We need a cheap, single-use Petri dish with two equal compartments, so labs can run two media or two samples side by side. They pour warm medium, let it set, incubate the dish (mostly upside down), read it through the lid or the floor, and bin it. Each half should take 12 ml, and at least 20 ml before it runs over, with no leak between halves. Air has to get in and dust must not fall in. Expect 2 to 60 °C, water-based media and the odd wipe with 70% ethanol. We sterilise in the sealed sleeve, by radiation or ethylene oxide.

It has to work with existing 90 mm dish racks, stackers and counters. That means a body 85 to 91 mm across, 13 to 20 mm high when closed, with a lid 6 to 10.5 mm high and no more than 93 mm across. Filled dishes are kept in stacks of 25 that must fit under a shelf with 380 mm clear and not slide apart. Robots grip the body below the lid with pads 5 mm high, squeezing at up to 3 N, and may put the lid down 1.5 mm off centre. People lift the lid with one hand, so nothing should catch.

Plan on 20 million a year. Plastic is most of what we pay for, so keep the empty dish under 16 g. We're a clean-room plastics moulder. Our tools can only feed plastic along the direction the mould opens, never through the side of a cavity, and we have nobody to trim or assemble by hand.

---

**What the stack, the robot and the pour ask for**

Three cases set the sizes. In a stack of 25, each dish weighs about 14 g plus 24 g of medium, so the whole stack weighs 25 × 0.038 × 9.81 = 9.3 N; I use 10 N on the lowest. The robot squeezes a thin wall at 3 N. Each half must hold 20 ml before it spills, which on about 29 cm² of floor is 7 mm of depth.

The 380 mm shelf allows about 15 mm a dish, and the racks want at least 13 mm closed. The dish therefore has to be shallow, and every rib on its top or bottom counts.

**Two mouldings and nothing else**

The dish is a base with its dividing wall moulded in, and a loose lid. A separate divider pushed into a plain dish would need a seal along the floor and up both sides, and another assembly step 20 million times a year. One moulding has no joint to leak. A hinged or snap-on lid would work against one-handed lifting, so weight alone holds this one. There are no bought parts.

Both pieces are medical-grade crystal polystyrene. It is clear, cheap and flows well in thin sections, it takes both ways of sterilising, and it stays stiff at 60 °C. Polypropylene is hazier, and polycarbonate costs more for heat resistance that a throwaway dish does not use.

The base's wall and floor are 0.75 mm thick, and the lid is 0.65 mm because the 3 N squeeze falls on the base alone. The pair has about 13.1 cm³ of plastic, which at 1.05 g/cm³ is 13.8 g. At 1 mm throughout it would weigh nearly 20 g and miss the limit.

**A divider that spills inwards**

The base is 88 mm across and 12.7 mm high. The divider's middle stands 10 mm over the bench, or 8.55 mm over the floor, so each half holds about 24.6 ml. A divider level with the rim would hold more, but an overfilled half could then run on to the bench as easily as into its neighbour. With the middle 2.7 mm below the rim, the spill stays in the dish.

At each end the divider rises by a 3.5 mm ramp to 12 mm, to hold back liquid that creeps up the corner. The ends stay 0.7 mm under the rim, clear of the lid. The compartments' corners have a radius of 0.3 mm.

The divider is 0.6 mm thick at its highest edge, which is as thin as I want to fill. With 0.6 degrees of draft a side it reaches 0.82 mm at the root, close to the floor's thickness. The wall's 1.5 degrees would give a 1.15 mm root and a clear sink mark in the window.

**Letting air in and keeping dust out**

A flat ceiling resting on the rim could seal with a film of condensate. Three ribs under the ceiling, 0.25 mm high, hold it off instead. Three supports cannot rock, as four could. Air rises between skirt and wall and crosses the rim between the ribs. Upside down, dust that falls into the skirt settles on the lid outside the rim, not on the medium.

The skirt has 1.2 mm of room a side at the rim. The ribs reach from radius 41.1 mm out to the skirt, so they still cover the rim when the lid is pushed fully to one side.

Without lead-ins, the skirt would accept a lid only about 1.3 mm off centre. Slopes 0.25 mm wide and 0.6 mm high, inside the skirt's edge and outside the rim, raise that to 45.6 − 43.75 = 1.85 mm.

**Sharing the wall between skirt and gripper**

A longer skirt keeps dust out better but covers the wall that the robot needs. The lid is 8 mm high and overlaps the wall by 6.5 mm, which leaves 6.2 mm over the bench. The lowest 0.7 mm of that is the sloped foot, so 5.5 mm is left for a 5 mm pad.

The wall leans outwards, so an upright pad presses at its top edge, up to 4.75 mm above the floor. If 10 mm of wall carries the squeeze, the bending stress is 6 × 3 × 4.75 / (10 × 0.75²) = 15 MPa. Polystyrene breaks at around 40 MPa.

**Stacks that do not slide**

Flat lids would let filled dishes slide. A foot ring 0.7 mm high under the base drops inside a ring 0.6 mm high on the lid below, with 0.4 mm of play a side. Both flanks slope at 15 degrees. The foot's edge and the ring's root share a 0.2 mm radius, so the foot meets the ring flank to flank and does not ride up in the corner.

The foot sits under the wall and almost over the rim of the dish below, so the load runs through the lid's edge and ribs into the wall below, and not into the windows. It also holds the floor clear of scratches. The stacking ring is a narrow rib. Widened out to the lid's edge, it would make a band 1.25 mm thick, about twice the lid's wall, and would sink.

In a squared stack, each rib bears on the 0.5 mm flat of the rim with a face 0.57 mm wide. That gives 10 / 3 / (0.5 × 0.57) = 12 MPa. If the stack leans towards one rib as far as its play allows, that rib carries 6.4 N, or 22 MPa, which isn't shown to hold at 60 °C.

**Feeding the plastic without marking the window**

At this volume both pieces are injection moulded, in a multi-cavity stack mould with bases on one level and lids on the other. Every upright face has draft and nothing is undercut, so no slides are needed. The base's mould parts just under the rim's lead-in and the lid's at the skirt's edge.

A gate at the centre would shorten the flow but leave its mark in the middle of the window. Side gates are ruled out by our tools. Each piece therefore has a 1.2 mm valve gate along the pull, at the edge. The foot and the stacking ring are too narrow for it, so each has a 1.4 mm pad, level with the ring it joins. The mark is flush and needs no trimming.

The price is a long flow. In the lid it is about 98 mm through 0.65 mm, or 150 to 1. The divider's slot would trap air, so the core is split along it to vent.

**From mould to sleeve**

1. A robot takes out the pieces, and a camera looks for cracks and short dividers.
2. The robot sets the base down, opening upwards.
3. It lowers the lid on to the base.
4. The dishes are stacked, sleeved and sterilised.

**Check against the brief**

- Two equal halves, 12 ml each and 20 ml before spilling: met, 24.6 ml. There is no joint between them.
- Air in, dust out: the path is there. Air exchange is to be tested, both with condensate in the 0.25 mm gap and at the bottom of a full stack, where the lid may sag between its ribs. Dust is to be tested with the dish upside down, where the skirt opens upwards.
- Rack sizes: met. The body is 88 mm across and 14.2 mm high closed; the lid is 92 mm across and 8 mm high.
- Stack of 25 under 380 mm: met, 24 × 13.6 + 14.2 = 341 mm.
- Stack does not slide apart: each foot is caught 0.6 mm deep, but the stack can lean. If all the play adds up one way, the top dish stands 24 × 1.6 = 38 mm off the bottom one. The weight is then about 20 mm off centre, and the ribs support it only to about 22 mm. That is too little in hand, so the skirt's room must shrink before release: 0.3 mm less brings the weight to about 16 mm off centre and still takes a lid 1.55 mm off. Until then stacks should be squared up, and carrying them is to be tested.
- 5 mm pads at 3 N: met, at about 15 MPa, but with only 0.5 mm to spare in height. Taller pads, such as 8 mm, will not fit.
- Lid 1.5 mm off centre: met, 1.85 mm.
- One-handed lid: met. It weighs 0.06 N and has no catch.
- 2 to 60 °C, water-based media and sterilising: met by the material for a single dish. A full stack held at 60 °C, leaning as well as squared, is to be tested for creep; if the ribs flatten, they must be made wider. Ethanol wiping is to be tested for crazing; stronger solvents will craze it.
- Under 16 g: met, about 14 g.
- Gates along the pull, no handwork: met. Filling the lid at 150 to 1 is to be tested.
- Cheap: not costed. The plastic, about 276 t a year, the mould and its cycle have to be priced before release.

Two blemishes are accepted: the divider's root may leave a faint sink line under the floor, and the base's gate pad reaches about 1.2 mm in from the wall under the floor's edge.

design.py (build123d, millimetres) builds the pieces and their assembly, and ends with product, the parts list, where each made piece names the folder of its shop programs. Its other words: bodies: what moves as one, the first standing still; joints: a tree, each at 0 in the pose drawn; after: joints that move first; loose: taken away before the rest moves; stops: copies that meet at the end of a range; order: each copy with the way it comes from, and how far; show: about six seconds of the product at work; carries: the load of its use; yearly: how many are made in a year; spec: the ratings, loads, sizes and flows of such a product; turn: leaves its place by turning.

FILE: design.py
from math import atan2, cos, degrees, radians, sin, sqrt, tan

from build123d import *

DRAFT = 1.5  # wall and skirt
FLANK = 15  # draft of the rings and lugs
CORNER_R = 0.3  # inner corners
ROOT_R = 0.2  # roots of the rings and lugs; the foot's edge is as round, so it meets the stacking ring flank to flank
LEAD_W, LEAD_H = 0.25, 0.6  # lead-ins, outside the rim and inside the skirt's edge
GATE_ANGLE = -90  # gates at the closed corners: square to the divider, and in line with a lug
GATE_D, PAD_D = 1.2, 1.4  # their marks lie flush in pads on the foot and the stacking ring, not on the sides

# Base: its outside is the standard face "dish 90"
BASE_D = 88  # under the rim's lead-in
BASE_H = 12.7  # 14.2 with the lid on
BASE_WALL = 0.75  # wall and floor
FOOT_W = 0.9  # at its root
FOOT_H = 0.7
DIVIDER_H = 10  # over the bench: each half holds 24 ml to here, twice its working fill
DIVIDER_T = 0.6  # at its highest edge
DIVIDER_DRAFT = 0.6
END_H = 12  # raised ends of the divider
END_L = 5  # from the outside of the rim
RAMP_L = 3.5
RAMP_R = 3  # blend at the foot of each ramp

# Lid: the inside of its skirt is the standard face "dish 90 lid"
LID_D = 92  # across the skirt's edge
LID_H = 8
LID_WALL = 0.65  # top and skirt
RING_W = 0.6  # stacking ring, at its crest: a rib just inside the top's edge
RING_H = 0.6
STACK_PLAY = 0.4  # a side, between the ring and the foot of the next dish
LUGS = 3  # vent lugs
LUG_L = 4.5
LUG_W = 0.7
LUG_H = 0.25  # the vent gap

TILT = 10.8
BEARING = -5
SPIN = -10

SLOPE, FLANK_SLOPE = tan(radians(DRAFT)), tan(radians(FLANK))
BASE_R, LID_R = BASE_D / 2, LID_D / 2
FLOOR_Z = FOOT_H + BASE_WALL
LEAD_Z = BASE_H - LEAD_H
TOP_Z = LID_H - RING_H
CEILING_Z = TOP_Z - LID_WALL
OVERLAP = CEILING_Z - LUG_H  # how far the skirt reaches down over the wall


def wall_r(z):
    """Outside radius of the base at z over the bench."""
    return BASE_R - (LEAD_Z - z) * SLOPE


def skirt_r(z):
    """Outside radius of the lid at z over the skirt's edge."""
    return LID_R - z * SLOPE


SOLE_R = wall_r(FOOT_H) - FOOT_H * FLANK_SLOPE  # the foot's outer flank, at the bench
RING_R = SOLE_R + STACK_PLAY  # the stacking ring's inner flank, at its root
BASE_GATE_R, LID_GATE_R = SOLE_R - ROOT_R - PAD_D / 2, RING_R + ROOT_R + PAD_D / 2
RIM_R, MOUTH_R = BASE_R - LEAD_W, LID_R - LID_WALL + LEAD_W  # where the lead-ins begin


def make_base():
    foot_r, floor_r = wall_r(FOOT_H) - FOOT_W, wall_r(FLOOR_Z) - BASE_WALL
    root_t = DIVIDER_T + 2 * (END_H - FLOOR_Z) * tan(radians(DIVIDER_DRAFT))
    with BuildPart() as base:
        # Floor, wall and foot ring
        with BuildSketch(Plane.XZ) as section:
            Polygon((0, FOOT_H), (foot_r, FOOT_H), (foot_r + FOOT_H * FLANK_SLOPE, 0), (SOLE_R, 0), (wall_r(FOOT_H), FOOT_H),
                    (BASE_R, LEAD_Z), (RIM_R, BASE_H), (BASE_R - BASE_WALL, BASE_H), (floor_r, FLOOR_Z), (0, FLOOR_Z), align=None)
            sole, underside = section.vertices().group_by(Axis.Y)[:2]
            fillet([sole.sort_by(Axis.X)[-1], underside.sort_by(Axis.X)[1]], ROOT_R)
        revolve(axis=Axis.Z)

        # Gate pad
        with PolarLocations(BASE_GATE_R, 1, GATE_ANGLE):
            Cone(PAD_D / 2, PAD_D / 2 + FOOT_H * FLANK_SLOPE, FOOT_H, align=(Align.CENTER, Align.CENTER, Align.MIN))

        # Divider, from wall to wall
        with BuildSketch(Plane.YZ):
            with Locations((0, (FLOOR_Z + END_H) / 2)):
                Trapezoid(root_t, END_H - FLOOR_Z, 90 - DIVIDER_DRAFT)
        extrude(amount=floor_r + BASE_WALL / 2, both=True)

        # Corners of both compartments: round each floor, and up the divider's ends
        from_floor = base.edges().filter_by(lambda edge: abs(edge.bounding_box().min.Z - FLOOR_Z) < 0.01)
        fillet(from_floor.filter_by(lambda edge: abs(edge.center().Y) > DIVIDER_T / 4), CORNER_R)

        # The divider's middle is lowered between two ramps
        drop = END_H - DIVIDER_H
        with BuildSketch(Plane.XZ) as dip:
            with Locations((0, DIVIDER_H + drop / 2)):
                Trapezoid(BASE_D - 2 * END_L, drop, degrees(atan2(drop, RAMP_L)), rotation=180)
            fillet(dip.vertices().group_by(Axis.Y)[0], RAMP_R)
        extrude(amount=root_t, both=True, mode=Mode.SUBTRACT)
    return base.part


def make_lid():
    corner_r, ring_w = skirt_r(CEILING_Z) - LID_WALL, RING_W + 2 * RING_H * FLANK_SLOPE
    with BuildPart() as lid:
        # Top, skirt and stacking ring
        with BuildSketch(Plane.XZ) as section:
            Polygon((0, CEILING_Z), (corner_r, CEILING_Z), (skirt_r(LEAD_H) - LID_WALL, LEAD_H), (MOUTH_R, 0), (LID_R, 0),
                    (skirt_r(TOP_Z), TOP_Z), (0, TOP_Z), align=None)
            fillet(section.vertices().group_by(Axis.Y)[-2].sort_by(Axis.X)[-1], CORNER_R)
            with Locations((RING_R + ring_w / 2, TOP_Z + RING_H / 2)):
                Trapezoid(ring_w, RING_H, 90 - FLANK)
            fillet(section.vertices().group_by(Axis.Y)[-2].sort_by(Axis.X)[1:3], ROOT_R)
        revolve(axis=Axis.Z)

        # Gate pad
        with Locations((0, 0, TOP_Z)), PolarLocations(LID_GATE_R, 1, GATE_ANGLE):
            Cone(PAD_D / 2 + RING_H * FLANK_SLOPE, PAD_D / 2, RING_H, align=(Align.CENTER, Align.CENTER, Align.MIN))

        # Vent lugs: they run inward from the skirt, and stand on the base's rim when the lid is on
        with BuildSketch(Plane.XY.offset(CEILING_Z)):
            with PolarLocations(corner_r + LID_WALL / 2, LUGS, GATE_ANGLE):
                Rectangle(LUG_L, LUG_W, align=(Align.MAX, Align.CENTER))
        extrude(amount=-LUG_H, taper=FLANK)
        fillet(lid.edges().filter_by(GeomType.LINE).filter_by_position(Axis.Z, CEILING_Z - 0.01, CEILING_Z + 0.01), ROOT_R)
    return lid.part


UPHILL = BASE_H / sin(radians(TILT)) - LID_R
ASIDE = UPHILL * cos(radians(TILT)) + sqrt(RIM_R**2 - MOUTH_R**2 + UPHILL**2)
LEAN_Z = LID_R * sin(radians(TILT))
TURNED = Rot(Z=BEARING)
LEANING = TURNED * Location((-ASIDE, 0, LEAN_Z), (0, -TILT, 0)) * Rot(Z=SPIN)

if __name__ == "__main__":
    assembly = Compound(children=[
        Location((0, 0, 0)) * make_base(),  # Base-1
        LEANING * make_lid(),  # Lid-1
    ])

LIFT = 25
CLEAR = -14
SEAT_Z = BASE_H - OVERLAP
REACH = 0.5 / tan(radians(TILT / 2))  # PIVOT's distance from the middle of the move, for each mm of the move
PIVOT = (TURNED * Pos(REACH * (SEAT_Z - LEAN_Z) - ASIDE / 2, 0, (SEAT_Z + LEAN_Z) / 2 - REACH * ASIDE)).position
ACROSS = (TURNED * Pos(Y=1)).position
PINCH = (LEANING * Rot(Z=-SPIN - BEARING) * Pos(0, -skirt_r(LID_H / 2), LID_H / 2)).position
BAND = [0, -wall_r(SEAT_Z / 2), SEAT_Z / 2]  # the wall that stays free under the skirt, for fingertips or jaws under 6 high
LID_N, DISH_N = 0.06, 0.14  # weights of the lid and of the empty pair


def lid_act(name, joint, curve):
    """A move of the lid, pinched by its skirt: only its weight resists."""
    return {"act": name, "joint": joint, "from": curve[0][0], "to": curve[-1][0], "grip": "Lid-1", "at": PINCH, "hold": "Base-1",
            "by": [], "curve": curve, "source": "worked"}


product = {
    "name": "Two-compartment Petri dish, 90 mm",
    "yearly": 20_000_000,
    "pieces": {
        "Base": {"folder": "base", "material": "PS medical", "finish": "clear"},
        "Lid": {"folder": "lid", "material": "PS medical", "finish": "clear"},
    },
    "bodies": {"base": ["Base-1"], "lid": ["Lid-1"]},
    "joints": [{"name": "lid", "type": "turn-slide", "on": "base", "moves": "lid", "at": PIVOT, "axis": [0, 0, 1], "about": ACROSS,
                "range": {"slide": [0, LIFT], "turn": [CLEAR, TILT]}, "after": {"lid.slide": LIFT, "lid.turn": TILT}, "loose": True}],
    "stops": [{"joint": "lid.slide", "at": 0, "between": ["Lid-1", "Base-1"]}],  # the lugs on the rim
    "carries": [{"on": ["Base-1"], "newtons": 10}],  # a stack of 25 filled dishes, which bears on the rim through the closed lid's lugs
    # The lid is put on closed, and the dishes are then sleeved in 25s and sterilised
    "order": [{"put": ["Base-1"]}, {"put": ["Lid-1"], "from": [0, 0, 1], "travel": 20}],
    "show": [{"move": {"lid.slide": LIFT}, "seconds": 0.6}, {"move": {"lid.turn": TILT}, "seconds": 0.7}, {"move": {"lid.slide": 0}, "seconds": 0.8},
             {"move": {"lid.slide": 0}, "seconds": 0.6},
             {"move": {"lid.slide": LIFT}, "seconds": 0.7}, {"move": {"lid.turn": CLEAR}, "seconds": 1}, {"move": {"lid.turn": CLEAR}, "seconds": 0.6},
             {"move": {"lid.turn": 0}, "seconds": 0.7}, {"move": {"lid.slide": 0}, "seconds": 0.6}],
    "spec": {
        "mates": [["Base-1", "dish 90"], ["Lid-1", "dish 90 lid"]],
        "wetted": ["Base-1", "Lid-1"], "meets": ["water"],  # agar medium in the base, condensate on the lid
        "range_c": [2, 60], "grams": 14,  # empty
        "loads": [{"on": "Base-1", "newtons": 3, "way": [0, 1, 0], "at": BAND}],  # a gripper's squeeze
        # The dish is closed, lifted and opened; it is also turned, inverted and restacked, against only its weight and the foot's friction
        "acts": [
            lid_act("carry lid over base", "lid.turn", [[0, 0], [TILT, -0.01]]),
            lid_act("plate lid on", "lid.slide", [[LIFT, -LID_N], [0, -LID_N]]),
            {"act": "lift dish", "mate": "bench", "from": 0, "to": LIFT, "grip": "Base-1", "at": BAND,
             "by": [], "curve": [[0, DISH_N], [LIFT, DISH_N]], "source": "worked"},
            lid_act("plate lid off", "lid.slide", [[0, LID_N], [LIFT, LID_N]]),
            lid_act("carry lid clear", "lid.turn", [[TILT, 0.01], [0, 0], [CLEAR, -0.02]]),
        ],
    },
}
